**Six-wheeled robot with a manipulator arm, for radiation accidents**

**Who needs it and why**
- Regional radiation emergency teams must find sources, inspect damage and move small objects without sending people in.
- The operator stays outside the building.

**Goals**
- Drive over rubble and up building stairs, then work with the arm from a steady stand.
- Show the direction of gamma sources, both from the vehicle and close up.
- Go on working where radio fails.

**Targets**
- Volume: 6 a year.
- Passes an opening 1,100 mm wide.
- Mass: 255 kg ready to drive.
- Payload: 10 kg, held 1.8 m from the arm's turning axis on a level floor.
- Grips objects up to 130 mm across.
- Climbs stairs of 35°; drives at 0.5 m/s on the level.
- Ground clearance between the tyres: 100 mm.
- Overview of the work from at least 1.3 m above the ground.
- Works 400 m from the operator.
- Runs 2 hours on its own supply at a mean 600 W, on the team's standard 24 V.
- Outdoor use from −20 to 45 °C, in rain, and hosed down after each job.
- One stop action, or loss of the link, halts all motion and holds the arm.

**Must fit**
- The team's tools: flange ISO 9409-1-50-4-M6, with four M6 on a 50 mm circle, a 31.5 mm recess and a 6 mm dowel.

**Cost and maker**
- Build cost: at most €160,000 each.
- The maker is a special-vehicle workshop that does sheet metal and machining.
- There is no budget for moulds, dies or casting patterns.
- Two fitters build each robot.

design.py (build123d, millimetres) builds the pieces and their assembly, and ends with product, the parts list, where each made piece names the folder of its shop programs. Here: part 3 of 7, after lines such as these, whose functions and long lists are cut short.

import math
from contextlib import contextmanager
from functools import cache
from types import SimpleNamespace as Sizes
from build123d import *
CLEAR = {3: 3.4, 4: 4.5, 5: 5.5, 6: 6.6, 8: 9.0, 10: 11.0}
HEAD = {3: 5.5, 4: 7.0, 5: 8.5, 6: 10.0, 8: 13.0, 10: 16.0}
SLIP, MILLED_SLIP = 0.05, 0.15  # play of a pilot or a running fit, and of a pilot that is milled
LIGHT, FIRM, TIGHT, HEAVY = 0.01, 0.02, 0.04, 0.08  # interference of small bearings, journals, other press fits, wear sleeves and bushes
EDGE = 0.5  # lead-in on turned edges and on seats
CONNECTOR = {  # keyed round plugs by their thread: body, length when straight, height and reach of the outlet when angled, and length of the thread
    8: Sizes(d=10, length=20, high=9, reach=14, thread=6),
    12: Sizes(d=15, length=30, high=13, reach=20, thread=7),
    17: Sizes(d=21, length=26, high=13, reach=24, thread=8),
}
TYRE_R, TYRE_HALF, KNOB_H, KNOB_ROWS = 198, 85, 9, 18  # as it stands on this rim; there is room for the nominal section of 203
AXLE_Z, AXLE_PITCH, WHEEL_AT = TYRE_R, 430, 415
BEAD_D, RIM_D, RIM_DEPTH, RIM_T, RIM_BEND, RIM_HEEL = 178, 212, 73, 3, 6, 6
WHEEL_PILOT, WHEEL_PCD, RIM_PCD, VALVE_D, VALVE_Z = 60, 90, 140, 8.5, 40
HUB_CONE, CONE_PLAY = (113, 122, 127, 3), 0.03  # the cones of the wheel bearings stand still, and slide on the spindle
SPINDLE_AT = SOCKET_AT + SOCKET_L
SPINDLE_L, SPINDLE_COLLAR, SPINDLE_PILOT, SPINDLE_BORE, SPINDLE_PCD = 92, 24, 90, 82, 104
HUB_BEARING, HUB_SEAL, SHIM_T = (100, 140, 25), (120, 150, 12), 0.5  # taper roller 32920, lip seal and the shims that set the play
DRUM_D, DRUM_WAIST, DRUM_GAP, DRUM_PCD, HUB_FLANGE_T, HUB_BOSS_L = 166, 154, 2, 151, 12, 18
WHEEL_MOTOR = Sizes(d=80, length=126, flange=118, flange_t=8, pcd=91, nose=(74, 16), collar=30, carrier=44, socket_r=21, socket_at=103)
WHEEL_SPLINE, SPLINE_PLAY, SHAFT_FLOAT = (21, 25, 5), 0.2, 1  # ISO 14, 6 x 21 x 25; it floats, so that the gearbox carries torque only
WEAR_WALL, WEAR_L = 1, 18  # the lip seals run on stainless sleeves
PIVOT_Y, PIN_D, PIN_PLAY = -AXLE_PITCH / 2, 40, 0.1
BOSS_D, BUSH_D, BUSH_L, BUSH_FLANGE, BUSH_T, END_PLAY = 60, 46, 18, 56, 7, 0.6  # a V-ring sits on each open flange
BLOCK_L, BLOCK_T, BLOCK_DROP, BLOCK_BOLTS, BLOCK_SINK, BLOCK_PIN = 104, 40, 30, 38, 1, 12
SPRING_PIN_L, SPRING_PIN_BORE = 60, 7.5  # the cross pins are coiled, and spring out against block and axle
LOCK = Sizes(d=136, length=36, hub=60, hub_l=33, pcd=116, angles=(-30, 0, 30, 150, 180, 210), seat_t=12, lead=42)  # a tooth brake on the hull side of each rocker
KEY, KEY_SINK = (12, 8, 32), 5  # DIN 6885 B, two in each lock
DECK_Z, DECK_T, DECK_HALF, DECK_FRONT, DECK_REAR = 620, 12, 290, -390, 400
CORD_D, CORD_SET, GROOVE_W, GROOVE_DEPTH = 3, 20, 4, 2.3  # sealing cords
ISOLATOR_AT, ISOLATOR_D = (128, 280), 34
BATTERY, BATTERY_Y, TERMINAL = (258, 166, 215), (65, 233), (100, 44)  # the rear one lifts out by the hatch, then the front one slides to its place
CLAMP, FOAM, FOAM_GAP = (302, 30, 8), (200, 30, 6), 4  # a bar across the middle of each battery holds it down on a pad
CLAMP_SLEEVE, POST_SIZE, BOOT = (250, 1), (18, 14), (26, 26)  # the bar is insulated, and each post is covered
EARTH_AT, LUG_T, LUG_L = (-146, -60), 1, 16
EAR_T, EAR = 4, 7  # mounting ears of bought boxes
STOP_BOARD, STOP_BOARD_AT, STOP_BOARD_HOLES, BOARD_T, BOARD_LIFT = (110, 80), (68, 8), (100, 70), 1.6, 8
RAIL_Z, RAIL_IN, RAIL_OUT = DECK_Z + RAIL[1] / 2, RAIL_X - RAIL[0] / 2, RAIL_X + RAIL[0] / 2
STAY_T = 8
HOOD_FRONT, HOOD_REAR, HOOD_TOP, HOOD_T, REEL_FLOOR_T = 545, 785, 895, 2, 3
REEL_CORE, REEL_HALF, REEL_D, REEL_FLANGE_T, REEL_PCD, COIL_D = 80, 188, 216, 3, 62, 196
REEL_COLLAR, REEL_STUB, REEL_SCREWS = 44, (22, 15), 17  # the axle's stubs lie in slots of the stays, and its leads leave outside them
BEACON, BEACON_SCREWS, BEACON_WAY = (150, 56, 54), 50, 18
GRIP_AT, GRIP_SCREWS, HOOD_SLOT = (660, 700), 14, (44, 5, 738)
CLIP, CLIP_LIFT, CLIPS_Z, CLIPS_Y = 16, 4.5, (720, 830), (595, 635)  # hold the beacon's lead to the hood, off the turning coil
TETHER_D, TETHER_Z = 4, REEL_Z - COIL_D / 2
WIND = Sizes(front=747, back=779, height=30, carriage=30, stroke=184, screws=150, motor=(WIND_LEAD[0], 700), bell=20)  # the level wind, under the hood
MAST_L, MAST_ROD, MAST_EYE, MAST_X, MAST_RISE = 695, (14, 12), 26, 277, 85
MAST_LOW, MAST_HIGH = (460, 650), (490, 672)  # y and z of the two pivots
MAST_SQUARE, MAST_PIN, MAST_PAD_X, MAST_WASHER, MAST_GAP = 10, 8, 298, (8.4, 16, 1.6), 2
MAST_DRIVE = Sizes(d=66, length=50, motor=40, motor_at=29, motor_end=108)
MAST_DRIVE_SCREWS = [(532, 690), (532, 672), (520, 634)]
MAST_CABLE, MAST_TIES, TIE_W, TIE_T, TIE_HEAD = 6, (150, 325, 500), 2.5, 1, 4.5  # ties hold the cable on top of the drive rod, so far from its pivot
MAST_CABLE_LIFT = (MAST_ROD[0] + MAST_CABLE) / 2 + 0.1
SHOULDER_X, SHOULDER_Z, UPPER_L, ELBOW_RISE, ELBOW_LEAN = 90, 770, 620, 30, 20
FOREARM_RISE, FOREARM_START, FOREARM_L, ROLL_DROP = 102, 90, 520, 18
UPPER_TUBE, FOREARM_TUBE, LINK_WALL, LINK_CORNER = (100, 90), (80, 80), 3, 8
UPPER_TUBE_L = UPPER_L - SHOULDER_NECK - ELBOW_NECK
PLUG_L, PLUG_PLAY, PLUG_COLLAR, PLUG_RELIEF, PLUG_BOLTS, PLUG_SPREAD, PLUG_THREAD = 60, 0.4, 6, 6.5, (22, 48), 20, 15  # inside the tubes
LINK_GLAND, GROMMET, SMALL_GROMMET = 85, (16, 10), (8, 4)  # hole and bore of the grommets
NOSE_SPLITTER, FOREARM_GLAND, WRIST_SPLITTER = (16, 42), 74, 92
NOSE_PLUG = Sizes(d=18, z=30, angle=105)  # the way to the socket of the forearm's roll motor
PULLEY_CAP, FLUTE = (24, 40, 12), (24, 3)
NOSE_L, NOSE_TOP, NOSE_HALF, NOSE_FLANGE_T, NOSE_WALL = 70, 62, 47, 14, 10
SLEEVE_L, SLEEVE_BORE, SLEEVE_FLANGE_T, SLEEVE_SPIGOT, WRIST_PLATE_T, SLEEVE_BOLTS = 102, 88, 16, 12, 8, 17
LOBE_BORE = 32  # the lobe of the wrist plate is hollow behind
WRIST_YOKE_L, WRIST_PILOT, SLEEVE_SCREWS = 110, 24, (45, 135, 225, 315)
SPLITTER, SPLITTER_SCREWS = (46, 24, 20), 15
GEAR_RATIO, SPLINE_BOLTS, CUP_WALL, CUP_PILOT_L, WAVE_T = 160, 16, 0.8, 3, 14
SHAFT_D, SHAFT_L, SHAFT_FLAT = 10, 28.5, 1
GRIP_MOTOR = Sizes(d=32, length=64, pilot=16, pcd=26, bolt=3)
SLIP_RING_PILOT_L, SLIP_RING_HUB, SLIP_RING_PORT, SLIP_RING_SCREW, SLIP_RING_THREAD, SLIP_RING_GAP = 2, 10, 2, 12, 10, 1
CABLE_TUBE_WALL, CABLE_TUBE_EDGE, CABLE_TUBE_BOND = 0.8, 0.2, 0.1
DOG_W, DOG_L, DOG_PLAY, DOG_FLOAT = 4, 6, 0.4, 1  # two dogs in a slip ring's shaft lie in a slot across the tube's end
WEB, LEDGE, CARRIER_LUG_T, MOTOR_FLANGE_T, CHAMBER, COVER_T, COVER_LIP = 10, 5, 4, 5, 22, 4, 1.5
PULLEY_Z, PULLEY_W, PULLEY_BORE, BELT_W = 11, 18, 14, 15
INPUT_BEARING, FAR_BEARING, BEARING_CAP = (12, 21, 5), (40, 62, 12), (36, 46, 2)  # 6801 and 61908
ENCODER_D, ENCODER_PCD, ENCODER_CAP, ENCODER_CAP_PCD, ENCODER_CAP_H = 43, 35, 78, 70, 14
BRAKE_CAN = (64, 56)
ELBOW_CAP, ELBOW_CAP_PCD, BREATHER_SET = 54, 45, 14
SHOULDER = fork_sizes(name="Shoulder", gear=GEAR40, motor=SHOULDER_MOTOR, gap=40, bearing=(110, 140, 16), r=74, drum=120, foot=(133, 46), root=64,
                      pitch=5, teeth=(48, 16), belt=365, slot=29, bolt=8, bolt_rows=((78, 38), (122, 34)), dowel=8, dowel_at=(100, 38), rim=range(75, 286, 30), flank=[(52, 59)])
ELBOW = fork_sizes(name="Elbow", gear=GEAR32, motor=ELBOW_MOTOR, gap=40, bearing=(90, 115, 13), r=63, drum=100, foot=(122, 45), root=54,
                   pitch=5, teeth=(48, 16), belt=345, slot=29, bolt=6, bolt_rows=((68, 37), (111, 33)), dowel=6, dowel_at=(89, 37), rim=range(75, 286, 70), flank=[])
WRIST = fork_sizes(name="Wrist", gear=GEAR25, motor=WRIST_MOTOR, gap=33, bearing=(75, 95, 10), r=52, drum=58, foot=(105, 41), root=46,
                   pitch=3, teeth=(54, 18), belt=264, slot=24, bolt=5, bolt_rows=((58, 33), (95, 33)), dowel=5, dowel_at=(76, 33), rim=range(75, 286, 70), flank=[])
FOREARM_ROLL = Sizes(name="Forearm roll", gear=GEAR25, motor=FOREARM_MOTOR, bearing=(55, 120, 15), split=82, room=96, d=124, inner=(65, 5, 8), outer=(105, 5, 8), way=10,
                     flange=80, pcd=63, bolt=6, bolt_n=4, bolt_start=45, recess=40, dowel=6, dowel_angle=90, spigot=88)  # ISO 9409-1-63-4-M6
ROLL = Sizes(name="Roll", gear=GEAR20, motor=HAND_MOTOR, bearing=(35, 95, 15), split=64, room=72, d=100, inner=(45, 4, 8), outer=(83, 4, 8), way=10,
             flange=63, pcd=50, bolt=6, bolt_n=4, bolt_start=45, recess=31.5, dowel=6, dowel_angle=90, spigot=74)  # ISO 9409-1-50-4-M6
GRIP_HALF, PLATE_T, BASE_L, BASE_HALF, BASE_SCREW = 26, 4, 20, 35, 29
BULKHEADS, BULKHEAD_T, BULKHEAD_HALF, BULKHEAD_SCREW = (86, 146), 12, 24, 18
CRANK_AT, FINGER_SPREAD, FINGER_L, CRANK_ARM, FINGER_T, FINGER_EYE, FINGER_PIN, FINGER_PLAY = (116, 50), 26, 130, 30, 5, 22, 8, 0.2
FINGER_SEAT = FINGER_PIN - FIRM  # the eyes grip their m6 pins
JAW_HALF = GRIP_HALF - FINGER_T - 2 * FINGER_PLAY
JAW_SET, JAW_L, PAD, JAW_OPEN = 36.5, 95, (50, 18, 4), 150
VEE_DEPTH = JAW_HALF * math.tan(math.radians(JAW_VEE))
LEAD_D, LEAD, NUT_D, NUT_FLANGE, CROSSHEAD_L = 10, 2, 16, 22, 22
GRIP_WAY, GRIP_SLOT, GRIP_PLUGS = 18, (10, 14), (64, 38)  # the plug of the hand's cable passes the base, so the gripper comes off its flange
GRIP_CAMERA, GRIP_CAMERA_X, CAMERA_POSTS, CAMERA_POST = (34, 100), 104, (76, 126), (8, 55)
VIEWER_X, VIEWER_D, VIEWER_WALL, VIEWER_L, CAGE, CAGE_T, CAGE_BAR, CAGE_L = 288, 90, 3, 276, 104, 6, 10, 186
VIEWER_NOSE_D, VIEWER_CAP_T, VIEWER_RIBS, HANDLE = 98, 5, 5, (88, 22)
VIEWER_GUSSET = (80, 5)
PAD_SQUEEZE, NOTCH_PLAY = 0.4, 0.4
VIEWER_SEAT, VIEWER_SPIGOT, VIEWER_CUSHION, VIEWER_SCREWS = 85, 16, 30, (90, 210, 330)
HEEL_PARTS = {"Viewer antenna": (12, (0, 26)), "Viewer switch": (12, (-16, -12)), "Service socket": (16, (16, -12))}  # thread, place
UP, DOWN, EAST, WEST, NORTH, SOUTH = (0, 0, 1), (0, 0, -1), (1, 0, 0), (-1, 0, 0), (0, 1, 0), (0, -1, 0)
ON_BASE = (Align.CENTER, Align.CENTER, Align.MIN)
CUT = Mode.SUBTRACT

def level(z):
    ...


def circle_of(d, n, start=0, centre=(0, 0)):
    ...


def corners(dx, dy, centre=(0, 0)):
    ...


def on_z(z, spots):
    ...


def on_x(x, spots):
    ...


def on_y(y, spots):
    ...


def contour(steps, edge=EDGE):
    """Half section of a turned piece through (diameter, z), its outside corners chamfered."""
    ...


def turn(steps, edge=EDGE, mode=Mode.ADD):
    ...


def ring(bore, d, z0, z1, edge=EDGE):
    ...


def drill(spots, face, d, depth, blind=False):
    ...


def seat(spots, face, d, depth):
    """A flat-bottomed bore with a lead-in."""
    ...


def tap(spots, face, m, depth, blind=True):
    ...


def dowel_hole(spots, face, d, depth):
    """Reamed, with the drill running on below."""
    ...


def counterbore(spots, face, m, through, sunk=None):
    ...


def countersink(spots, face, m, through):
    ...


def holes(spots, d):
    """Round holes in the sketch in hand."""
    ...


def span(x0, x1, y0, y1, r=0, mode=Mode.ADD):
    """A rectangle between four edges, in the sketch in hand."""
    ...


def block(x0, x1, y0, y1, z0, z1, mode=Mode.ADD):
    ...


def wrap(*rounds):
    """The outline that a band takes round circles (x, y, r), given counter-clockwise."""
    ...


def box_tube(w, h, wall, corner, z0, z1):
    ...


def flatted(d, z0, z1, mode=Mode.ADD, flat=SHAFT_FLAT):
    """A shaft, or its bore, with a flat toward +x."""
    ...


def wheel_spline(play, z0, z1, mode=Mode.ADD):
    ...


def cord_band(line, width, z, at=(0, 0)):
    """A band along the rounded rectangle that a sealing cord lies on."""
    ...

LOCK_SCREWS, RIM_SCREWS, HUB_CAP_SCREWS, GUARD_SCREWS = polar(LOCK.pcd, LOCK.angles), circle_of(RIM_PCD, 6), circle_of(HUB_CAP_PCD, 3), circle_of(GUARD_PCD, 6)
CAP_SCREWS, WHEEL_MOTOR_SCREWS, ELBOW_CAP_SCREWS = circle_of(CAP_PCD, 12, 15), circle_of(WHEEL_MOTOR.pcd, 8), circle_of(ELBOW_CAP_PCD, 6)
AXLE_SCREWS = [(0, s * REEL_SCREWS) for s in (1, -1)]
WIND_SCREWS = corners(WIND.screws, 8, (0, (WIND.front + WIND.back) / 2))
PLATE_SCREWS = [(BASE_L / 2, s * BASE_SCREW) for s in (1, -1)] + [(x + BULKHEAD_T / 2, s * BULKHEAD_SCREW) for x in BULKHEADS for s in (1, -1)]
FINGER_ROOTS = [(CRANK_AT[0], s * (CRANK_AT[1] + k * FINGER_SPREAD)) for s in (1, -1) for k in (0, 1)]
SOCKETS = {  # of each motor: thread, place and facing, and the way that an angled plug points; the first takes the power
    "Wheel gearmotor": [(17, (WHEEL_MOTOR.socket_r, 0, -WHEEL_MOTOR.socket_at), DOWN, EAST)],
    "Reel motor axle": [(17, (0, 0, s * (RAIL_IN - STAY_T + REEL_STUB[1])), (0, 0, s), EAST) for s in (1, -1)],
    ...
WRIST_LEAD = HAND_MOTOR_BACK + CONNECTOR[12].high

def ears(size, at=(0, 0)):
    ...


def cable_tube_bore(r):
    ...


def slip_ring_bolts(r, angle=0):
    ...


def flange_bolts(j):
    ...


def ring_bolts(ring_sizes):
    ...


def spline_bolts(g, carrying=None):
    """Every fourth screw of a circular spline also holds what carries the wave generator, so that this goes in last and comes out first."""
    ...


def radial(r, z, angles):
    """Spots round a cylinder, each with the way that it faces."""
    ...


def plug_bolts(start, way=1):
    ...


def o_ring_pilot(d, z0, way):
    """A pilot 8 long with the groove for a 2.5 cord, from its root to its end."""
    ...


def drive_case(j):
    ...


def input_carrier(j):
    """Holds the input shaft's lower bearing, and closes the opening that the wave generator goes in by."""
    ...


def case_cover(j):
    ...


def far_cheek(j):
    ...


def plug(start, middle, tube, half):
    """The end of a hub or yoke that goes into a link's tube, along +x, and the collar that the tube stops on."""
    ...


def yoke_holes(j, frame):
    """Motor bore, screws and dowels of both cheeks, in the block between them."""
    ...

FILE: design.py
def make_elbow_yoke():
    """x along the forearm, y down."""
    j, lean, half = ELBOW, Rot(0, 0, ELBOW_LEAN - 90), FOREARM_TUBE[0] / 2
    low, high = -FOREARM_RISE + half, -FOREARM_RISE - half
    a, b, c = ((lean * Pos(x, y)).position for x, y in ((j.root, j.foot[1]), (j.root, -j.foot[1]), (j.foot[0], -j.foot[1])))
    with BuildPart() as p:
        with BuildSketch() as side:
            Polygon((c.X, c.Y), (c.X + 24, high), (FOREARM_START, high), (FOREARM_START, low), (FOREARM_START - PLUG_COLLAR, low), (a.X, a.Y), (b.X, b.Y), align=None)
            fillet(side.vertices().filter_by(lambda v: v.X < FOREARM_START - 1), 6)  # round all corners but the two at the tube
        extrude(amount=j.gap, both=True)
        plug(FOREARM_START, -FOREARM_RISE, FOREARM_TUBE, j.gap)
        yoke_holes(j, lean)
    return p.part


def flange_mate(j, x, way, through):
    """Pilot, screws and dowel that meet a roll joint's ISO 9409 flange, on a face at x that looks along 'way'."""
    d = j.recess - SLIP
    spigot = contour([(0, 0), (d, 0), (d, 4 - EDGE), (d - 2 * EDGE, 4), (0, 4)], 0)
    revolve(Plane((x, 0, 0), z_dir=(way, 0, 0)) * spigot, Axis.X)
    counterbore(on_x(x - way * through, flange_bolts(j)), (-way, 0, 0), j.bolt, through, through - 11)
    dowel_hole([(x, -way * j.pcd / 2, 0)], (way, 0, 0), j.dowel + SLIP, 8)


def make_wrist_yoke():
    j = WRIST
    with BuildPart() as p:
        block(j.root, WRIST_YOKE_L, -j.foot[1], j.foot[1], -j.gap, j.gap)
        flange_mate(FOREARM_ROLL, WRIST_YOKE_L, 1, WRIST_YOKE_L - j.root)
        yoke_holes(j, Location())
        tap(on_y(-j.foot[1], [(WRIST_SPLITTER, s * SPLITTER_SCREWS) for s in (1, -1)]), SOUTH, 4, 8)
    return p.part


def make_shoulder_case():
    return drive_case(SHOULDER)


def make_elbow_case():
    return drive_case(ELBOW)


def make_wrist_case():
    return drive_case(WRIST)


def make_shoulder_carrier():
    return input_carrier(SHOULDER)


def make_elbow_carrier():
    return input_carrier(ELBOW)


def make_wrist_carrier():
    return input_carrier(WRIST)


def make_shoulder_cover():
    return case_cover(SHOULDER)


def make_elbow_cover():
    return case_cover(ELBOW)


def make_wrist_cover():
    return case_cover(WRIST)


def make_shoulder_cheek():
    return far_cheek(SHOULDER)


def make_elbow_cheek():
    return far_cheek(ELBOW)


def make_wrist_cheek():
    return far_cheek(WRIST)


UPPER_BEARING_Z = WEB + CHAMBER - COVER_LIP


def make_input_shaft():
    d, low = INPUT_BEARING[0] + LIGHT, -WAVE_T - 1
    top = UPPER_BEARING_Z + INPUT_BEARING[2] - 0.2
    with BuildPart() as p:
        turn([(0, low), (SHAFT_D, low), (SHAFT_D, -1), (d, -1), (d, WEB - 1), (16, WEB - 1), (16, PULLEY_Z), (PULLEY_BORE, PULLEY_Z), (PULLEY_BORE, UPPER_BEARING_Z), (d, UPPER_BEARING_Z), (d, top), (0, top)], 0.3)
        block(SHAFT_D / 2 - SHAFT_FLAT, 10, -10, 10, low, -1, CUT)
        block(PULLEY_BORE / 2 - SHAFT_FLAT / 2, 10, -10, 10, PULLEY_Z, UPPER_BEARING_Z, CUT)
    return p.part


def bearing_cap(d, spots=()):
    """The input shaft's upper bearing floats in it, so the cover comes off by hand."""
    (body, _, t), outer, width = BEARING_CAP, INPUT_BEARING[1] + FIRM, INPUT_BEARING[2] + 0.2
    shoulder = COVER_T + COVER_LIP
    with BuildPart() as p:
        turn([(outer, 0), (body - SLIP, 0), (body - SLIP, shoulder), (d, shoulder), (d, shoulder + t), (0, shoulder + t), (0, width + 0.8), (outer - 3, width + 0.8), (outer - 3, width), (outer, width)], 0.3)
        if spots:
            drill(on_z(shoulder + t, spots), UP, CLEAR[3], t)
    return p.part


def make_bearing_cap():
    return bearing_cap(BEARING_CAP[1])


def make_elbow_bearing_cap():
    return bearing_cap(ELBOW_CAP, ELBOW_CAP_SCREWS)


def make_pulley_cap():
    spigot, d, h = PULLEY_CAP
    with BuildPart() as p:
        turn([(0, 0.5 - COVER_T), (spigot - SLIP, 0.5 - COVER_T), (spigot - SLIP, 0), (d, 0), (d, h - 2), (d - 4, h), (0, h)])
    return p.part


def make_encoder_cap():
    inside = ENCODER_D + 3
    with BuildPart() as p:
        turn([(inside, 0), (ENCODER_CAP, 0), (ENCODER_CAP, 3), (inside + 6, 3), (inside + 6, ENCODER_CAP_H), (SMALL_GROMMET[0], ENCODER_CAP_H), (SMALL_GROMMET[0], ENCODER_CAP_H - 3), (inside, ENCODER_CAP_H - 3)])
        drill(on_z(3, circle_of(ENCODER_CAP_PCD, 3, 60)), UP, CLEAR[3], 3)
    return p.part


def make_encoder_board():
    with BuildPart() as p:
        with BuildSketch():
            Circle(ENCODER_D / 2)
            holes(circle_of(ENCODER_PCD, 2, 90), 3.2)
        extrude(amount=BOARD_T)
    return p.part


def make_brake_can():
    """Holds the arm's braking resistor, and cools it."""
    d, h = BRAKE_CAN
    with BuildPart() as p:
        turn([(d - 16, 0), (d, 0), (d, h - 2), (d - 4, h), (0, h), (0, h - 5), (d - 16, h - 5)])
        tap(on_z(0, circle_of(d - 8, 3, 60)), DOWN, 3, 7)
        drill([(0, -d / 2, h / 2)], SOUTH, 8, 10)
    return p.part


# ================================================================ links
def link_tube(size, length, grommet, glands=()):
    """z along the link, x up, y toward the drive cases."""
    with BuildPart() as p:
        box_tube(*size, LINK_WALL, LINK_CORNER, 0, length)
        for s, face in ((1, EAST), (-1, WEST)):
            drill(on_x(s * size[0] / 2, [(y, z) for z, y in plug_bolts(0) + plug_bolts(length, -1)]), face, CLEAR[6], LINK_WALL)
        drill([grommet], SOUTH, GROMMET[0], LINK_WALL)
        for z in glands:
            tap([(0, size[1] / 2, z)], NORTH, 16, LINK_WALL, False)
    return p.part


UPPER_GROMMET, FOREARM_GROMMET = (0, -UPPER_TUBE[1] / 2, LINK_GLAND), (0, -FOREARM_TUBE[1] / 2, FOREARM_L - LINK_GLAND)


def make_upper_arm_tube():
    return link_tube(UPPER_TUBE, UPPER_TUBE_L, UPPER_GROMMET)


def make_forearm_tube():
    return link_tube(FOREARM_TUBE, FOREARM_L, FOREARM_GROMMET, [FOREARM_GLAND])


def make_forearm_nose():
    """Carries the roll joint on its face at z = 0, and plugs into the forearm; x is up."""
    j, side = FOREARM_ROLL, FOREARM_TUBE[0] - 2 * LINK_WALL - PLUG_PLAY
    with BuildPart() as p:
        with BuildSketch():
            add(wrap((0, 0, NOSE_HALF), (NOSE_TOP - 14, 14 - NOSE_HALF, 14), (NOSE_TOP - 14, NOSE_HALF - 14, 14)))
        extrude(amount=NOSE_L)
        with BuildSketch():
            add(wrap((0, 0, j.d / 2), (NOSE_TOP - 14, 14 - NOSE_HALF, 14), (NOSE_TOP - 14, NOSE_HALF - 14, 14)))
        extrude(amount=NOSE_FLANGE_T)
        with BuildSketch(level(NOSE_L)), Locations((ROLL_DROP, 0)):
            RectangleRounded(side, side, LINK_CORNER)
        extrude(amount=PLUG_L)
        with BuildSketch(level(NOSE_L + PLUG_L)), Locations((ROLL_DROP, 0)):
            RectangleRounded(side - 2 * NOSE_WALL, side - NOSE_WALL, 11)
        extrude(amount=-PLUG_L - 6, mode=CUT)
        drill([(0, 0, 0)], DOWN, j.spigot - 2, NOSE_L - 6)
        seat([(0, 0, 0)], DOWN, j.spigot, 7)
        tap(on_z(0, ring_bolts(j.outer)), DOWN, j.outer[1], NOSE_FLANGE_T - 4)
        for s, face in ((1, EAST), (-1, WEST)):
            tap(on_x(ROLL_DROP + s * side / 2, [(y, z) for z, y in plug_bolts(NOSE_L)]), face, 6, NOSE_WALL + 1, False)  # right through the round corners of the pocket
        tap(on_y(NOSE_HALF, circle_of(2 * SPLITTER_SCREWS, 2, 90, NOSE_SPLITTER)), NORTH, 4, 10, False)
        (spot, face), = radial(NOSE_HALF, NOSE_PLUG.z, [NOSE_PLUG.angle])
        drill([spot], face, NOSE_PLUG.d, 8)
    return p.part

def make_wrist_plate():
    """Closes the wrist body at the back; its lobe is the cover of the gripper's plug."""
    lobe, d, top, spigot, inside = 74, WRIST_PILOT - SLIP, WRIST_PLATE_T + 3, SLEEVE_BORE - MILLED_SLIP, SLEEVE_BORE - 18
    with BuildPart() as p:
        with BuildSketch():
            add(wrap((0, 0, ROLL.d / 2 + 2), (lobe, 0, 25)))
        extrude(amount=WRIST_PLATE_T)
        with BuildSketch(), Locations((lobe, 0)):
            Circle(22)
        extrude(amount=-24)
        drill([(lobe, 0, WRIST_PLATE_T)], UP, LOBE_BORE, WRIST_PLATE_T + 20)
        turn([(0, 0), (d, 0), (d, top - EDGE), (d - 2 * EDGE, top), (0, top)], 0)
        turn([(inside, 0), (spigot, 0), (spigot, EDGE - SLEEVE_SPIGOT), (spigot - 2 * EDGE, -SLEEVE_SPIGOT), (inside, -SLEEVE_SPIGOT)], 0)
        for spot, face in radial(spigot / 2, -SLEEVE_SPIGOT / 2, SLEEVE_SCREWS):
            tap([spot], face, 5, (spigot - inside) / 2 + 1, False)
        drill(on_z(WRIST_PLATE_T, corners(SLEEVE_BOLTS, SLEEVE_BOLTS)), UP, CLEAR[5], WRIST_PLATE_T)
    return p.part


def make_wrist_body():
    """x is up; the flute underneath carries the gland of the gripper's cable."""
    r, (width, depth) = ROLL.d / 2, FLUTE
    with BuildPart() as p:
        turn([(ROLL.spigot, 0), (ROLL.d, 0), (ROLL.d, SLEEVE_L), (SLEEVE_BORE, SLEEVE_L), (SLEEVE_BORE, SLEEVE_FLANGE_T), (ROLL.spigot, SLEEVE_FLANGE_T)])
        tap(on_z(0, ring_bolts(ROLL.outer)), DOWN, ROLL.outer[1], 13)
        for spot, face in radial(r, SLEEVE_L - SLEEVE_SPIGOT / 2, SLEEVE_SCREWS):
            countersink([spot], face, 5, r - SLEEVE_BORE / 2 + 1)
        for s in (1, -1):
            block(-width / 2, width / 2, s * (r - depth), s * r, 0, SLEEVE_L, CUT)
        block(depth - r, -r, -width / 2, width / 2, 0, SLEEVE_L, CUT)
        tap([(depth - r, 0, WRIST_LEAD)], WEST, 16, 5, False)
    return p.part


# ================================================================ gripper
def plate_taps(x, y):
    for s, face in ((1, UP), (-1, DOWN)):
        tap(on_z(s * GRIP_HALF, [(x, y), (x, -y)]), face, 5, 10)


def make_gripper_base():
    with BuildPart() as p:
        with BuildSketch(Plane.YZ):
            RectangleRounded(2 * BASE_HALF, 2 * GRIP_HALF, 2)
        extrude(amount=BASE_L)
        flange_mate(ROLL, 0, -1, BASE_L)
        drill([(BASE_L, 0, 0)], EAST, GRIP_WAY, BASE_L + 4)
        block(BASE_L - GRIP_SLOT[1], BASE_L, -BASE_HALF, 0, -GRIP_SLOT[0] / 2, GRIP_SLOT[0] / 2, CUT)  # the cable turns aside here, behind the motor
        plate_taps(BASE_L / 2, BASE_SCREW)
    return p.part


def bulkhead():
    with BuildSketch(Plane.YZ) as outline:
        RectangleRounded(2 * BULKHEAD_HALF, 2 * GRIP_HALF, 2)
    extrude(outline.sketch, BULKHEAD_T)
    plate_taps(BULKHEAD_T / 2, BULKHEAD_SCREW)


def make_motor_bulkhead():
    with BuildPart() as p:
        bulkhead()
        seat([(0, 0, 0)], WEST, GRIP_MOTOR.pilot, BULKHEAD_T)
        counterbore(on_x(BULKHEAD_T, circle_of(GRIP_MOTOR.pcd, 4, 45)), EAST, GRIP_MOTOR.bolt, BULKHEAD_T)
    return p.part


def make_front_bulkhead():
    with BuildPart() as p:
        bulkhead()
        seat([(0, 0, 0)], WEST, FINGER_PIN, BULKHEAD_T)
    return p.part


def make_gripper_plate():
    x, y = CRANK_AT
    nose = BULKHEADS[1] + BULKHEAD_T - 4
    side = [(6, BASE_HALF - 6, 6), (x - 6, y + FINGER_SPREAD, 16), (x + 6, y + FINGER_SPREAD, 14), (nose, BULKHEAD_HALF, 8)]
    with BuildPart() as p:
        with BuildSketch():
            add(wrap(*[(a, -b, r) for a, b, r in side], *side[::-1]))
            holes(PLATE_SCREWS, CLEAR[5])
            holes(FINGER_ROOTS, FINGER_PIN + SLIP)
        extrude(amount=PLATE_T)
        countersink([(at, 0, 0) for at in CAMERA_POSTS], DOWN, 4, PLATE_T)
    return p.part


def make_crosshead():
    half, reach, slot = CROSSHEAD_L / 2, CRANK_AT[1] - CRANK_ARM + 9, FINGER_PIN + 0.1
    with BuildPart() as p:
        with BuildSketch():
            RectangleRounded(CROSSHEAD_L, 2 * reach, 2)
            with Locations((0, reach), (0, -reach)):
                SlotCenterToCenter(20, slot, rotation=90, mode=CUT)
        extrude(amount=JAW_HALF, both=True)
        block(-half, half, -9, 9, FINGER_PLAY / 2 - GRIP_HALF, GRIP_HALF - FINGER_PLAY / 2)  # slides between the plates
        drill([(half, 0, 0)], EAST, NUT_D, CROSSHEAD_L)
    return p.part


def finger_link(crank):
    r = FINGER_EYE / 2
    with BuildPart() as p:
        with BuildSketch():
            add(wrap((0, 0, r), (0, -CRANK_ARM, r - 2), (FINGER_L / 4, 0, r - 1)) if crank else wrap((0, 0, r), (FINGER_L, 0, r)))
            if crank:
                add(wrap((0, 0, r), (FINGER_L, 0, r)))
            holes([(0, 0), (FINGER_L, 0)] + [(0, -CRANK_ARM)] * crank, FINGER_SEAT)
        extrude(amount=FINGER_T / 2, both=True)
    return p.part


def make_finger_crank():
    return finger_link(True)


def make_finger_link():
    return finger_link(False)


def make_jaw():
    face = PAD[2] - JAW_SET
    with BuildPart() as p:
        with BuildSketch():
            add(wrap((0, 0, 11), (JAW_L - PAD[0] - 4, face + 4, 4), (JAW_L - 4, face + 4, 4), (JAW_L - 4, face + 9, 4), (0, FINGER_SPREAD, 11)))
            add(wrap((17, 2, 6.5), (40, face + 17, 6.5), (63, face + 17, 6.5), (17, 14, 6.5)), mode=CUT)
            holes([(0, 0), (0, FINGER_SPREAD)], FINGER_PIN + SLIP)
        extrude(amount=JAW_HALF, both=True)
        with BuildSketch(Plane.YZ) as vee:
            Polygon((face + VEE_DEPTH, 0), (face - VEE_DEPTH, 2 * JAW_HALF), (face - VEE_DEPTH, -2 * JAW_HALF), align=None)
            fillet(vee.vertices().sort_by(Axis.X)[-1], 9)
        extrude(amount=JAW_L, mode=CUT)
    return p.part


def make_jaw_pad():
    with BuildPart() as p:
        with BuildSketch():
            RectangleRounded(PAD[0] - 4, PAD[1], 2)
        extrude(amount=PAD[2])
    return p.part


# ================================================================ gamma viewer: a welded cage round a tube; y is up
def make_viewer_heel():
    """Its notches fit the jaws closely, so the viewer's weight can't tip it between the pads."""
    half, r = JAW_HALF + NOTCH_PLAY, VIEWER_D / 2 - 1
    with BuildPart() as p:
        with BuildSketch():
            RectangleRounded(CAGE, CAGE, 2)
            for s in (1, -1):
                Polygon(*[(s * x, s * y) for x, y in ((0, -half), (CAGE / 2 - 3, -half), (CAGE / 2, -half - 3), (CAGE / 2, half + 3), (CAGE / 2 - 3, half), (0, half))], align=None, mode=CUT)
            Circle(r)
        extrude(amount=CAGE_T)
        for m, spot in HEEL_PARTS.values():
            tap(on_z(0, [spot]), DOWN, m, CAGE_T, False)
    return p.part


def make_viewer_gusset():
    length, t = VIEWER_GUSSET
    with BuildPart() as p:
        with BuildSketch():
            Polygon((0, 0), (length, 0), (length, 2), (0, (CAGE - VIEWER_D) / 2), align=None)
        extrude(amount=t / 2, both=True)
    return p.part


def make_viewer_collar():
    with BuildPart() as p:
        with BuildSketch():
            RectangleRounded(CAGE, CAGE, 2)
            holes([(0, 0)], VIEWER_D + 0.3)
        extrude(amount=CAGE_T)
    return p.part


def make_viewer_bar():
    with BuildPart() as p:
        Box(CAGE_BAR, CAGE_BAR, CAGE_L, align=ON_BASE)
    return p.part


def make_viewer_tube():
    with BuildPart() as p:
        ring(VIEWER_D - 2 * VIEWER_WALL, VIEWER_D, 0, VIEWER_L, 0)
        seat([(0, 0, VIEWER_L)], UP, VIEWER_SEAT, VIEWER_SPIGOT + 1)
        for spot, face in radial(VIEWER_D / 2, VIEWER_L - 4.5, VIEWER_SCREWS):
            drill([spot], face, CLEAR[3], VIEWER_WALL + 1)
    return p.part


def make_viewer_handle():
    length, height = HANDLE
    with BuildPart() as p:
        with BuildSketch():
            span(-CAGE / 2, CAGE / 2, 0, length, 2)
            span(CAGE_T - CAGE / 2, CAGE / 2 - CAGE_T, -10, length - CAGE_T, 5.5, CUT)
        extrude(amount=height)
    return p.part


def make_viewer_sleeve():
    length = VIEWER_L - CAGE_L - CAGE_T
    step = length / (VIEWER_RIBS + 2)
    grooves = [(d, step * k + z) for k in range(1, VIEWER_RIBS + 1) for d, z in ((VIEWER_NOSE_D, -1), (VIEWER_NOSE_D - 2, -1), (VIEWER_NOSE_D - 2, 1), (VIEWER_NOSE_D, 1))]
    with BuildPart() as p:
        turn([(VIEWER_D + 0.3, 0), (VIEWER_NOSE_D, 0), *grooves, (VIEWER_NOSE_D, length), (VIEWER_D + 0.3, length)], 0.3)
        for spot, face in radial(VIEWER_NOSE_D / 2, length - 4.5, VIEWER_SCREWS):
            countersink([spot], face, 3, 5)
    return p.part


def make_viewer_cap():
    tube = VIEWER_SEAT
    with BuildPart() as p:
        turn([(tube - 12, -VIEWER_SPIGOT), *o_ring_pilot(tube, 8 - VIEWER_SPIGOT, -1)[:0:-1], (tube - SLIP, 0), (VIEWER_NOSE_D, 0), (VIEWER_NOSE_D, VIEWER_CAP_T), (0, VIEWER_CAP_T), (0, 2), (tube - 12, 2)], 0.3)
        for spot, face in radial((tube - SLIP) / 2, -4.5, VIEWER_SCREWS):
            tap([spot], face, 3, 7, False)
    return p.part


# ================================================================ bought pieces, to their catalogue sizes
def key_socket(z, across, depth):
    with BuildSketch(level(z)) as socket:
        RegularPolygon(across / 2, 6, major_radius=False)
    extrude(socket.sketch, -depth, mode=CUT)


@cache
def screw(kind, m, length):
    tip = [(0, -length), (m - 0.2 * m, -length), (m, 0.1 * m - length)]
    head = {"Cap": [(m, 0), (HEAD[m], 0), (HEAD[m], 0.9 * m), (HEAD[m] - 0.2 * m, m), (0, m)],
            "Button": [(m, 0), (1.75 * m, 0), (1.75 * m, 0.1 * m), (1.45 * m, 0.35 * m), (0.8 * m, 0.55 * m), (0, 0.55 * m)],
            "Countersunk": [(m, -0.62 * m), (2.24 * m, 0), (0, 0)],
            "Set": [(m, 0), (0, 0)]}[kind]
    with BuildPart() as p:
        turn(tip + head, 0)
        key_socket(head[-1][1], {"Cap": 0.8, "Set": 0.5}.get(kind, 0.62) * m, 0.4 * m)
    return p.part


def turned(steps, edge=0):
    with BuildPart() as p:
        turn(steps, edge)
    return p.part


def sleeve(inside, d, length, edge=0):
    return turned([(inside, 0), (d, 0), (d, length), (inside, length)], edge)


def dowel(d, length):
    return sleeve(0, d, length, 0.1 * d)


def spring_pin():
    """As its hole squeezes it; both ends are swaged to start in the hole."""
    d, end, lead = BLOCK_PIN + TIGHT, BLOCK_PIN - EDGE, 2.4
    return turned([(SPRING_PIN_BORE, 0), (end, 0), (d, lead), (d, SPRING_PIN_L - lead), (end, SPRING_PIN_L), (SPRING_PIN_BORE, SPRING_PIN_L)])


def hexagon(across, z0, z1):
    with BuildSketch(level(z0)) as flats:
        RegularPolygon(across / 2, 6, major_radius=False)
    extrude(flats.sketch, z1 - z0)


def pillar(m, across, length, stud):
    with BuildPart() as p:
        hexagon(across, 0, length)
        ring(0, m, -stud, 0, 0)
        drill([(0, 0, length)], UP, m, 2 * m)
    return p.part


def shoulder_screw():
    top = MAST_ROD[1] + 2 * MAST_GAP
    with BuildPart() as p:
        turn([(0, -11), (6, -11), (6, 0), (MAST_PIN - SLIP, 0), (MAST_PIN - SLIP, top), (13, top), (13, top + 5.5), (0, top + 5.5)], 0.3)
        key_socket(top + 5.5, 4, 3)
    return p.part


def gland(thread=8):
    with BuildPart() as p:
        turn([(0, -thread), (16, -thread), (16, 0), (15.2, 0), (15.2, 5.5), (21.2, 5.5), (21.2, 19), (15.2, 25), (0, 25)], 0)
        hexagon(19, 0, 3.5)
        drill([(0, 0, 25)], UP, 10, 25 + thread)
    return p.part


def grommet(hole, inside):
    t = LINK_WALL
    return turned([(inside, -t - 1.5), (1.1 * hole, -t - 1.5), (1.1 * hole, -t), (hole, -t), (hole, 0), (hole + 6, 0), (hole + 4, 3), (inside, 3)])


def o_ring(d):
    """In the groove of a pilot of that size."""
    with BuildPart() as p:
        Torus(d / 2 - 0.75, 1.25)
    return p.part


def cord(line):
    with BuildPart() as p:
        extrude(cord_band(line, CORD_D - 0.4, 0), CORD_D)
        chamfer(p.edges().filter_by(lambda e: e.bounding_box().size.Z < 0.01), 0.7)
    return p.part


def panel_nut(m):
    with BuildPart() as p:
        hexagon(m + 5, 0, 4)
        drill([(0, 0, 4)], UP, m, 4)
    return p.part


def lock_nut(m):
    across, body, top = {6: (10, 5.2, 7), 10: (16, 8.4, 11.4)}[m]
    with BuildPart() as p:
        hexagon(across, 0, body)
        turn([(0, body), (0.94 * across, body), (0.8 * across, top), (0, top)], 0)
        drill([(0, 0, top)], UP, m, top)
    return p.part


def rocker_lock():
    inside = LOCK.hub + 0.2
    with BuildPart() as p:
        turn([(inside, 0), (LOCK.d, 0), (LOCK.d, LOCK.length), (inside, LOCK.length), (inside, 24), (98, 24), (98, 13), (inside, 13)])
        counterbore(on_z(LOCK.length, LOCK_SCREWS), UP, 8, LOCK.length, LOCK.length - 23.5)
    return p.part


def rocker_lock_hub():
    low, top, reach = BUSH_T, BUSH_T + LOCK.hub_l, PIN_D / 2 - KEY_SINK + KEY[1] + 0.3
    with BuildPart() as p:
        turn([(PIN_D, low), (LOCK.hub, low), (LOCK.hub, 13.2), (97.6, 13.2), (97.6, 23.8), (LOCK.hub, 23.8), (LOCK.hub, top), (PIN_D, top)])
        block(-KEY[0] / 2, KEY[0] / 2, -reach, reach, low, top, CUT)
    return p.part


def parallel_key():
    with BuildPart() as p:
        Box(KEY[2], *KEY[:2], align=ON_BASE)
        chamfer(p.edges().filter_by(Axis.X), 0.4)
    return p.part


def v_ring():
    """On a bush's flange; its lip lifts to let spent grease out."""
    inside, lip = BUSH_FLANGE - 1.2, BUSH_T + END_PLAY + 0.1
    return turned([(inside, 0.2), (inside + 6, 0.2), (inside + 10, 3.8), (inside + 2, 4.4), (inside + 10.4, lip - 0.7), (inside + 9.6, lip), (inside, 4.8)])


def grease_bolt(length):
    with BuildPart() as p:
        turn([(0, -length), (8, -length), (10, 1 - length), (10, 0), (4.5, 0), (4.5, 12), (6.5, 14), (6.5, 15), (4, 17.5), (0, 17.5)], 0)
        hexagon(16, 0, 6.4)
        hexagon(7, 6.4, 9.4)
        drill([(0, 0, -length)], DOWN, 3, length + 9)
    return p.part


def connector(m, angled):
    """The coupling screw turns on the body; an angled plug's lead leaves toward +x."""
    c = CONNECTOR[m]
    top = c.high + c.d / 2 if angled else c.length
    with BuildPart() as p:
        turn([(0, -c.thread), (m, -c.thread), (m, 0), (c.d, 0), *([(c.d, top)] if angled else [(c.d, top - 8), (c.d - 4, top)]), (0, top)], 0.4)
        if angled:
            with BuildSketch(Plane.YZ), Locations((0, c.high)):
                Circle(c.d / 2 - 1.5)
            extrude(amount=c.reach)
    return p.part


def motor_sockets(piece):
    for m, spot, face, _ in SOCKETS[piece]:
        with Locations(Plane(spot, z_dir=face).location * Pos(0, 0, -6)):
            Cylinder(CONNECTOR[m].d / 2, 6, align=ON_BASE)
        drill([Vector(spot) + Vector(face) * 2], face, CONNECTOR[m].d + 1, 2)
        drill([spot], face, m, CONNECTOR[m].thread + 0.5)


def cable_clip():
    """The lead runs along y."""
    with BuildPart() as p:
        block(-CLIP / 2, CLIP / 2, -CLIP / 2, CLIP / 2, 0, 1.5)
        block(-4, 4, -4, 4, 0, CLIP_LIFT + 4)
        drill([(0, 4, CLIP_LIFT)], NORTH, 5.2, 8)
        block(-1.5, 1.5, -4, 4, CLIP_LIFT, CLIP_LIFT + 4, CUT)
    return p.part


def cable_tie():
    """Round the mast's rod, which runs along z, and the cable on it."""
    h, w = (size / 2 for size in MAST_ROD)

    def band(r):
        return wrap((-w, -h, r), (w, -h, r), (w, h, r), (0, MAST_CABLE_LIFT, MAST_CABLE / 2 + r), (-w, h, r))

    with BuildPart() as p:
        with BuildSketch():
            add(band(TIE_T))
            add(band(FIRM), mode=CUT)
        extrude(amount=TIE_W / 2, both=True)
        with Locations((w + (TIE_T + TIE_HEAD) / 2, 0)):
            Box(TIE_HEAD, TIE_HEAD, TIE_HEAD)
    return p.part


def clamp_sleeve():
    length, t = CLAMP_SLEEVE
    with BuildPart() as p:
        with BuildSketch(Plane.YZ), Locations((0, CLAMP[2] / 2)):
            RectangleRounded(CLAMP[1] + 2 * t, CLAMP[2] + 2 * t, t)
            Rectangle(*CLAMP[1:], mode=CUT)
        extrude(amount=length / 2, both=True)
    return p.part


def terminal_boot():
    (d, h), inside, roof = BOOT, POST_SIZE[0] - 0.4, POST_SIZE[1] + 4
    return turned([(inside, 0), (d, 0), (d, roof + 2), (14, h), (10, h), (10, roof), (inside, roof)])


def hub_wear_sleeve():
    """Its outer end is tapered, and opens the seal's lip as the drum slides on."""
    inside, d = HUB_SEAL[0] - 2 * WEAR_WALL, HUB_SEAL[0]
    return turned([(inside, 0), (d, 0), (d, WEAR_L - 3), (inside + 0.4, WEAR_L), (inside, WEAR_L)])


def earth_lug():
    with BuildPart() as p:
        with BuildSketch():
            add(wrap((0, 0, 6), (LUG_L, 0, 3.5)))
            holes([(0, 0)], 6.4)
        extrude(amount=LUG_T)
        with Locations((LUG_L, 0, 0)):
            Cylinder(3, 12, align=ON_BASE)
    return p.part


def foam_pad():
    with BuildPart() as p:
        Box(*FOAM, align=ON_BASE)
    return p.part


def tyre_valve():
    return turned([(0, -8), (VALVE_D + 0.3, -8), (VALVE_D + 0.3, RIM_T + 3), (7.7, RIM_T + 6), (7.7, 22), (9.5, 22), (9.5, 32), (0, 32)], 0.5)


def lip_seal(size):
    inner, outer, width = size
    return turned([(inner, 1), (inner + 6, 0), (outer, 0), (outer, width), (outer - 4, width), (outer - 4, 3), (inner + 6, 3), (inner + 4, width - 3), (inner, width - 3)])


def bearing_ring(size, outer):
    inner, d, width = size
    split = inner + 0.45 * (d - inner)
    return sleeve(split + 0.4, d, width, 0.3) if outer else sleeve(inner, split, width, 0.3)


def taper_ring(outer):
    """The cup with the rollers, or the cone; the cone's back face and rib lie at z = 0."""
    (inner, d, width), (small, large, rib, rib_t) = HUB_BEARING, HUB_CONE
    if outer:
        return turned([(rib + 0.4, 0), (d, 0), (d, width), (small + 0.4, width), (large + 0.4, rib_t + 0.2), (rib + 0.4, rib_t + 0.2)], 0.3)
    return turned([(inner, 0), (rib, 0), (rib, rib_t), (large, rib_t), (small, width), (inner, width)], 0.3)


def roller_ring(j, outer):
    """A crossed roller bearing with bolt holes in both rings; z = 0 on the output side."""
    inner, d, width = j.bearing
    with BuildPart() as p:
        if outer:
            ring(j.split + 1, d, 0, width)
            drill(on_z(width, ring_bolts(j.outer)), UP, CLEAR[j.outer[1]], width)
        else:
            ring(inner, j.split, 0, width)
            counterbore(on_z(width, ring_bolts(j.inner)), UP, j.inner[1], width)
    return p.part


def circular_spline(g):
    with BuildPart() as p:
        ring(g.cup + 0.4, g.d - SLIP, -g.t, 0, 0.3)
        tap(on_z(0, spline_bolts(g)), UP, g.bolt, g.t, False)
    return p.part


def flexspline(g):
    low, inside = -g.length, g.cup - 2 * CUP_WALL
    with BuildPart() as p:
        turn([(g.bore, low), (g.boss - SLIP, low), (g.boss - SLIP, low + 2.5), (g.cup, low + 2.5), (g.cup, -1), (inside, -1), (inside, low + 3.3), (g.boss, low + 3.3), (g.boss, low + g.boss_t), (g.bore, low + g.boss_t)], 0)
        drill(on_z(low + g.boss_t, circle_of(g.boss_pcd, g.boss_n)), UP, CLEAR[g.boss_bolt], g.boss_t)
    return p.part


def wave_generator(g, shaft=SHAFT_D):
    d, low = g.cup - 2 * CUP_WALL - 0.2, -WAVE_T - 1
    with BuildPart() as p:
        turn([(0, low), (shaft + 10, low), (shaft + 10, low + 4), (d, low + 4), (d, -1), (0, -1)], 0.3)
        flatted(shaft + SLIP, low, -1, CUT)
    return p.part


def gearmotor(piece, m, start=0):
    """Gearhead, motor, brake, encoder and driver, from the mounting face at z = 0."""
    steps = [(m.d, 0), (m.d, 0.25), (m.d - 2, 0.25), (m.d - 2, 0.7), (m.d, 0.7), (m.d, 0.88), (m.d - 5, 0.88), (m.d - 5, 1), (0, 1)]
    with BuildPart() as p:
        turn([(0, 10), (SHAFT_D + 0.1, 10), (SHAFT_D + 0.1, -2), (m.pilot - SLIP, -2), (m.pilot - SLIP, 0), *[(d, round(k * m.length)) for d, k in steps]], 0.3)
        tap(on_z(0, circle_of(m.pcd, 4, start)), DOWN, m.bolt, 8, False)
        motor_sockets(piece)
    return p.part


def motor_shaft():
    with BuildPart() as p:
        ring(0, SHAFT_D, -3, 9.9, 0)
        flatted(SHAFT_D, -SHAFT_L, -3)
    return p.part


def torque_motor(piece, j):
    """Motor, brake, encoder and driver, from the flange's face at z = 0."""
    g, m = j.gear, j.motor
    flange, end = g.pcd + HEAD[g.bolt] + 2, CUP_PILOT_L + 2 - WEB - g.length
    inside = [(m.way, m.length), (m.way, end), (m.way + 2, end), (m.way + 2, 10)] if m.way else [(0, m.length), (0, 10)]
    with BuildPart() as p:
        turn([(m.shaft + 0.1, 10), (m.shaft + 0.1, -3), (g.cup - FIRM, -3), (g.cup - FIRM, 0), (flange, 0), (flange, MOTOR_FLANGE_T), (m.d, MOTOR_FLANGE_T), (m.d, m.length), *inside], 0.3)
        drill(on_z(MOTOR_FLANGE_T, spline_bolts(g, True)), UP, CLEAR[g.bolt], MOTOR_FLANGE_T)
        if r := m.slip_ring:
            seat([(0, 0, m.length)], UP, r.pilot, SLIP_RING_PILOT_L + EDGE)
            tap(on_z(m.length, slip_ring_bolts(r, r.angle)), UP, r.bolt, SLIP_RING_THREAD, False)
        motor_sockets(piece)
    return p.part


def torque_motor_shaft(m):
    low = -WEB - WAVE_T - 1
    with BuildPart() as p:
        ring(0, m.shaft, -4, 9.9, 0)
        flatted(m.shaft, low, -4)
        if m.way:
            drill([(0, 0, low)], DOWN, m.way + 3, 10 - low)
    return p.part


def slip_ring(r):
    """The case with the brushes, from its mounting face at z = 0; its lead leaves toward +x."""
    hub, pilot = r.shaft + 0.1, r.pilot - SLIP
    with BuildPart() as p:
        with BuildSketch():
            SlotCenterToCenter(r.pcd, 3 * r.bolt, rotation=90)
            Circle(r.pilot / 2, mode=CUT)
            holes(slip_ring_bolts(r), CLEAR[r.bolt])
        extrude(amount=EAR_T)
        turn([(0, SLIP_RING_HUB), (hub, SLIP_RING_HUB), (hub, -SLIP_RING_PILOT_L), (pilot, -SLIP_RING_PILOT_L), (pilot, 0), (r.d, 0), (r.d, r.length), (0, r.length)])
        drill([(r.d / 2, 0, r.outlet)], EAST, r.lead + 2 * EDGE, SLIP_RING_PORT)
    return p.part


def slip_ring_shaft(r):
    """Its lead leaves on the axis, from the floor of the socket that takes the cable tube."""
    socket, floor, half = r.tube + DOG_PLAY, DOG_L + DOG_FLOAT, (DOG_W - DOG_PLAY) / 2
    with BuildPart() as p:
        turn([(0, floor), (socket, floor), (socket, -SLIP_RING_PILOT_L), (r.shaft, -SLIP_RING_PILOT_L), (r.shaft, SLIP_RING_HUB - 0.1), (0, SLIP_RING_HUB - 0.1)])
        for s in (1, -1):
            with BuildSketch(Plane.YZ.offset(s * cable_tube_bore(r) / 2)) as dog:
                span(-half, half, DOG_FLOAT, floor)
                chamfer(dog.vertices().group_by(Axis.Y)[0], EDGE)
            extrude(amount=s * (CABLE_TUBE_WALL + DOG_PLAY))
    return p.part


def pulley(j, big):
    d = (j.big if big else j.small) - 0.23 * j.pitch
    lip, edge = d + (0 if big else 5), (PULLEY_W - BELT_W) / 2 - 0.5
    with BuildPart() as p:
        turn([(0, 0), (d, 0), (d, PULLEY_W), (0, PULLEY_W)] if big else [(0, 0), (lip, 0), (lip, edge), (d, edge), (d, PULLEY_W - edge), (lip, PULLEY_W - edge), (lip, PULLEY_W), (0, PULLEY_W)], 0)
        flatted(PULLEY_BORE + SLIP, 0, PULLEY_W, CUT, SHAFT_FLAT / 2) if big else flatted(SHAFT_D + SLIP, 0, PULLEY_W, CUT)
    return p.part


def belt(j):
    big, small = ((d - 0.23 * j.pitch) / 2 for d in (j.big, j.small))
    back = 0.35 * j.pitch
    with BuildPart() as p:
        with BuildSketch():
            add(wrap((0, 0, big + back), (j.centres, 0, small + back)))
            add(wrap((0, 0, big), (j.centres, 0, small)), mode=CUT)
        extrude(amount=BELT_W)
    return p.part


def wheel_gearmotor():
    """Its socket lies in a step beside brake and encoder, so that the plug passes the spindle's bore."""
    m, (nose, front) = WHEEL_MOTOR, WHEEL_MOTOR.nose
    with BuildPart() as p:
        turn([(0, -m.length), (m.d - 2, -m.length), (m.d - 2, -58), (m.d, -58), (m.d, -6), (SPINDLE_BORE - SLIP, -6), (SPINDLE_BORE - SLIP, 0), (m.flange, 0), (m.flange, m.flange_t),
              (nose, m.flange_t), (nose, front), (m.collar + 0.1, front), (m.collar + 0.1, -10), (m.carrier + 0.2, -10), (m.carrier + 0.2, -20), (0, -20)], 0.3)
        counterbore(on_z(m.flange_t, WHEEL_MOTOR_SCREWS), UP, 5, m.flange_t, 4)
        block(m.socket_r - CONNECTOR[17].d / 2 - 3, m.d, -m.d, m.d, -m.length, -m.socket_at, CUT)
        motor_sockets("Wheel gearmotor")
    return p.part


WHEEL_SHAFT_SEAT = WHEEL_AT - RIM_T - HUB_FLANGE_T - SPINDLE_AT - SPINDLE_L - SHAFT_FLOAT
WHEEL_SHAFT_END = WHEEL_SHAFT_SEAT + HUB_FLANGE_T + HUB_BOSS_L


def wheel_shaft():
    m = WHEEL_MOTOR
    with BuildPart() as p:
        turn([(0, -19.95), (m.carrier, -19.95), (m.carrier, -10.05), (m.collar, -10.05), (m.collar, WHEEL_SHAFT_SEAT), (0, WHEEL_SHAFT_SEAT)], 0.3)
        wheel_spline(0, WHEEL_SHAFT_SEAT, WHEEL_SHAFT_END)
    return p.part


def tyre():
    """Carcass with its tube, and rows of knobs; z across the tread."""
    r, crown, bead = 0.98 * BEAD_D / 2, TYRE_R - KNOB_H, RIM_DEPTH - RIM_T
    with BuildPart() as p:
        with BuildSketch(Plane.XZ):
            with BuildLine():
                Polyline((r, 0), (r, bead - RIM_BEND), (r + RIM_BEND, bead), (RIM_D / 2 + 1, bead))
                ThreePointArc((RIM_D / 2 + 1, bead), (135, TYRE_HALF), (166, 68))
                ThreePointArc((166, 68), (183, 36), (crown, 0))
                mirror(about=Plane.XZ)
            make_face()
            with Locations((137, 0)):
                RectangleRounded(86, 134, 42, mode=CUT)
        revolve(axis=Axis.Z)
        drill([(0, r - 1, VALVE_Z)], SOUTH, VALVE_D + 0.5, 20)
        rows = [  # place on the section, lean, phase in the row, skew, length round the tyre, width across it
            (crown, 0, 0, 0, 0, 22, 34),
            *[(184, s * 29, s * 16, 0.5, s * 22, 20, 30) for s in (1, -1)],
            *[(175, s * 52, s * 30, 0, s * -14, 23, 26) for s in (1, -1)],
            *[(163, s * 71, s * 44, 0.5, 0, 26, 17) for s in (1, -1)],
        ]
        for radius, z, lean, phase, skew, length, width in rows:
            knob = Solid.extrude_taper(Face.make_rect(length + 5, width + 5, level(-5)), (0, 0, KNOB_H + 5), 12)
            spot = Pos(radius, 0, z) * Rot(0, 90 - lean, 0) * Rot(0, 0, 90 + skew)
            add([Rot(0, 0, 360 * (k + phase) / KNOB_ROWS) * spot * knob for k in range(KNOB_ROWS)])
    return p.part


def battery():
    l, w, h = BATTERY
    with BuildPart() as p:
        with BuildSketch():
            RectangleRounded(l, w, 6)
        extrude(amount=h)
        with Locations(*on_z(h, [(s * TERMINAL[0], -TERMINAL[1]) for s in (1, -1)])):
            Cylinder(POST_SIZE[0] / 2, POST_SIZE[1], align=ON_BASE)
    return p.part


def boxed_unit(size):
    """A case with two mounting ears, and a socket at each end of its top."""
    l, w, h = size
    with BuildPart() as p:
        with BuildSketch():
            RectangleRounded(l + 4 * EAR, 2 * EAR + 4, 3)
            holes(ears(size), CLEAR[4])
        extrude(amount=EAR_T)
        with BuildSketch():
            RectangleRounded(l, w, 3)
        extrude(amount=h)
        with Locations(*on_z(h, [(s * l / 4, 0) for s in (1, -1)])):
            Box(l / 3, 14, 9, align=ON_BASE)
    return p.part


def splitter():
    l, w, h = SPLITTER
    with BuildPart() as p:
        with BuildSketch():
            RectangleRounded(l, w, 4)
        extrude(amount=h)
        counterbore(on_z(h, [(s * SPLITTER_SCREWS, 0) for s in (1, -1)]), UP, 4, h, h - 6)
        with Locations((0, 0, h)):
            Cylinder(7, 8, align=ON_BASE)
    return p.part


def panel_part(m, outside, inside=30):
    return turned([(0, -inside), (m - 2, -inside), (m - 2, -14), (m, -14), (m, 0), *outside, (0, outside[-1][1])] if inside > 14 else [(0, -inside), (m, -inside), (m, 0), *outside, (0, outside[-1][1])], 0.4)


def capped_part(m):
    """A socket or fuse holder under its screw cap."""
    collar, cap, top = {12: (16, 18, 18), 16: (22, 26, 22)}[m]
    return panel_part(m, [(collar, 0), (collar, 4), (cap, 4), (cap, top - 2), (cap - 4, top)], 12)


def isolator():
    with BuildPart() as p:
        add(panel_part(22, [(ISOLATOR_D, 0), (ISOLATOR_D, 5), (24, 7), (24, 12)], 45))
        block(-4, 4, -13, 13, 12, 22)
    return p.part

def drum_motor(shell):
    with BuildPart() as p:
        if shell:
            ring(30.1, REEL_CORE, -REEL_HALF, REEL_HALF)
        else:
            end, (stub, reach) = RAIL_IN - STAY_T, REEL_STUB
            half = [(30, REEL_HALF + 0.2), (REEL_COLLAR, REEL_HALF + 0.2), (REEL_COLLAR, end), (stub, end), (stub, end + reach), (0, end + reach)]
            turn([(d, -z) for d, z in half[::-1]] + half, 0.3)
            motor_sockets("Reel motor axle")
        for s, face in ((1, UP), (-1, DOWN)):
            tap(on_z(s * REEL_HALF, circle_of(REEL_PCD, 4)), face, 5, 12, False) if shell else tap(on_z(s * end, AXLE_SCREWS), face, 5, 11, False)
    return p.part


def level_wind():
    """Profile, end plates and motor of a linear unit, on the reel's floor."""
    end, (x, y), w = WIND.stroke + WIND.carriage / 2, WIND.motor, WIND
    with BuildPart() as p:
        block(-end, end, w.front, w.back, 0, w.height)
        for s in (1, -1):
            block(s * end, s * (end + 4), w.front, w.back, 0, w.height + 14)
        block(x - 18, x + 18, y, w.front, 0, w.height)
        block(-end, end, w.front + 10, w.back - 10, w.height - 8, w.height, CUT)
        tap(on_z(0, WIND_SCREWS), DOWN, 5, 10, False)
        motor_sockets("Level wind")
    return p.part


def wind_carriage():
    half, z, w = WIND.carriage / 2, TETHER_Z - DECK_Z, WIND
    with BuildPart() as p:
        block(-half, half, w.front + 5, w.back, w.height + 0.1, z + 14)
        block(-half, half, w.front + 10.1, w.back - 10.1, w.height - 7.9, w.height + 0.1)
        tap([(0, w.back, z)], NORTH, 16, w.back - w.front, False)
    return p.part


def fairlead():
    """A bell mouth on a threaded neck, which passes the hood's slot."""
    r, way, neck, thread = WIND.bell, TETHER_D / 2 + 1, HOOD_REAR - WIND.back + 2, WIND.back - WIND.front - 5
    with BuildPart() as p:
        with BuildSketch(Plane.XZ):
            with BuildLine():
                Polyline((way + r, neck + r), (way + r + 2, neck + r), (way + r + 2, neck + r - 5), (10, neck), (10, 0), (8, 0), (8, -thread), (way + 4, -thread))
                RadiusArc((way + 4, -thread), (way, 12 - thread), r)
                Line((way, 12 - thread), (way, neck))
                RadiusArc((way, neck), (way + r, neck + r), r)
            make_face()
        revolve(axis=Axis.Z)
    return p.part


def beacon():
    l, w, h = BEACON
    with BuildPart() as p:
        with BuildSketch():
            SlotOverall(l, w)
        extrude(amount=h)
        fillet(p.edges().group_by(Axis.Z)[-1], 10)
        tap(on_z(0, [(s * BEACON_SCREWS, 0) for s in (1, -1)]), DOWN, 5, 12, False)
    return p.part


def hood_grip():
    with BuildPart() as p:
        with BuildSketch():
            span(-24, 24, -40, 12, 6)
        extrude(amount=12)
        block(-16, 16, -40, -10, 3, 9, CUT)
        tap(on_z(0, [(s * GRIP_SCREWS, 0) for s in (1, -1)]), DOWN, 4, 10, False)
    return p.part


def mast_gearmotor():
    """A strain wave reducer behind a bevel stage, its motor hanging down, in the y and z of the robot."""
    m = MAST_DRIVE
    with BuildPart() as p:
        with BuildSketch():
            add(wrap((*MAST_HIGH, m.d / 2), (520, 634, 8), (532, 650, 8), (532, 690, 8)))
            holes(MAST_DRIVE_SCREWS, CLEAR[5])
        extrude(amount=8)
        with BuildSketch(), Locations(MAST_HIGH):
            Circle(m.d / 2)
        extrude(amount=m.length)
        with BuildSketch(Plane((*MAST_HIGH, m.motor_at), EAST, SOUTH)):
            Circle(m.motor / 2)
        extrude(amount=m.motor_end)
        drill(on_z(0, [MAST_HIGH]), DOWN, 16.1, 20)
        motor_sockets("Mast gearmotor")
    return p.part
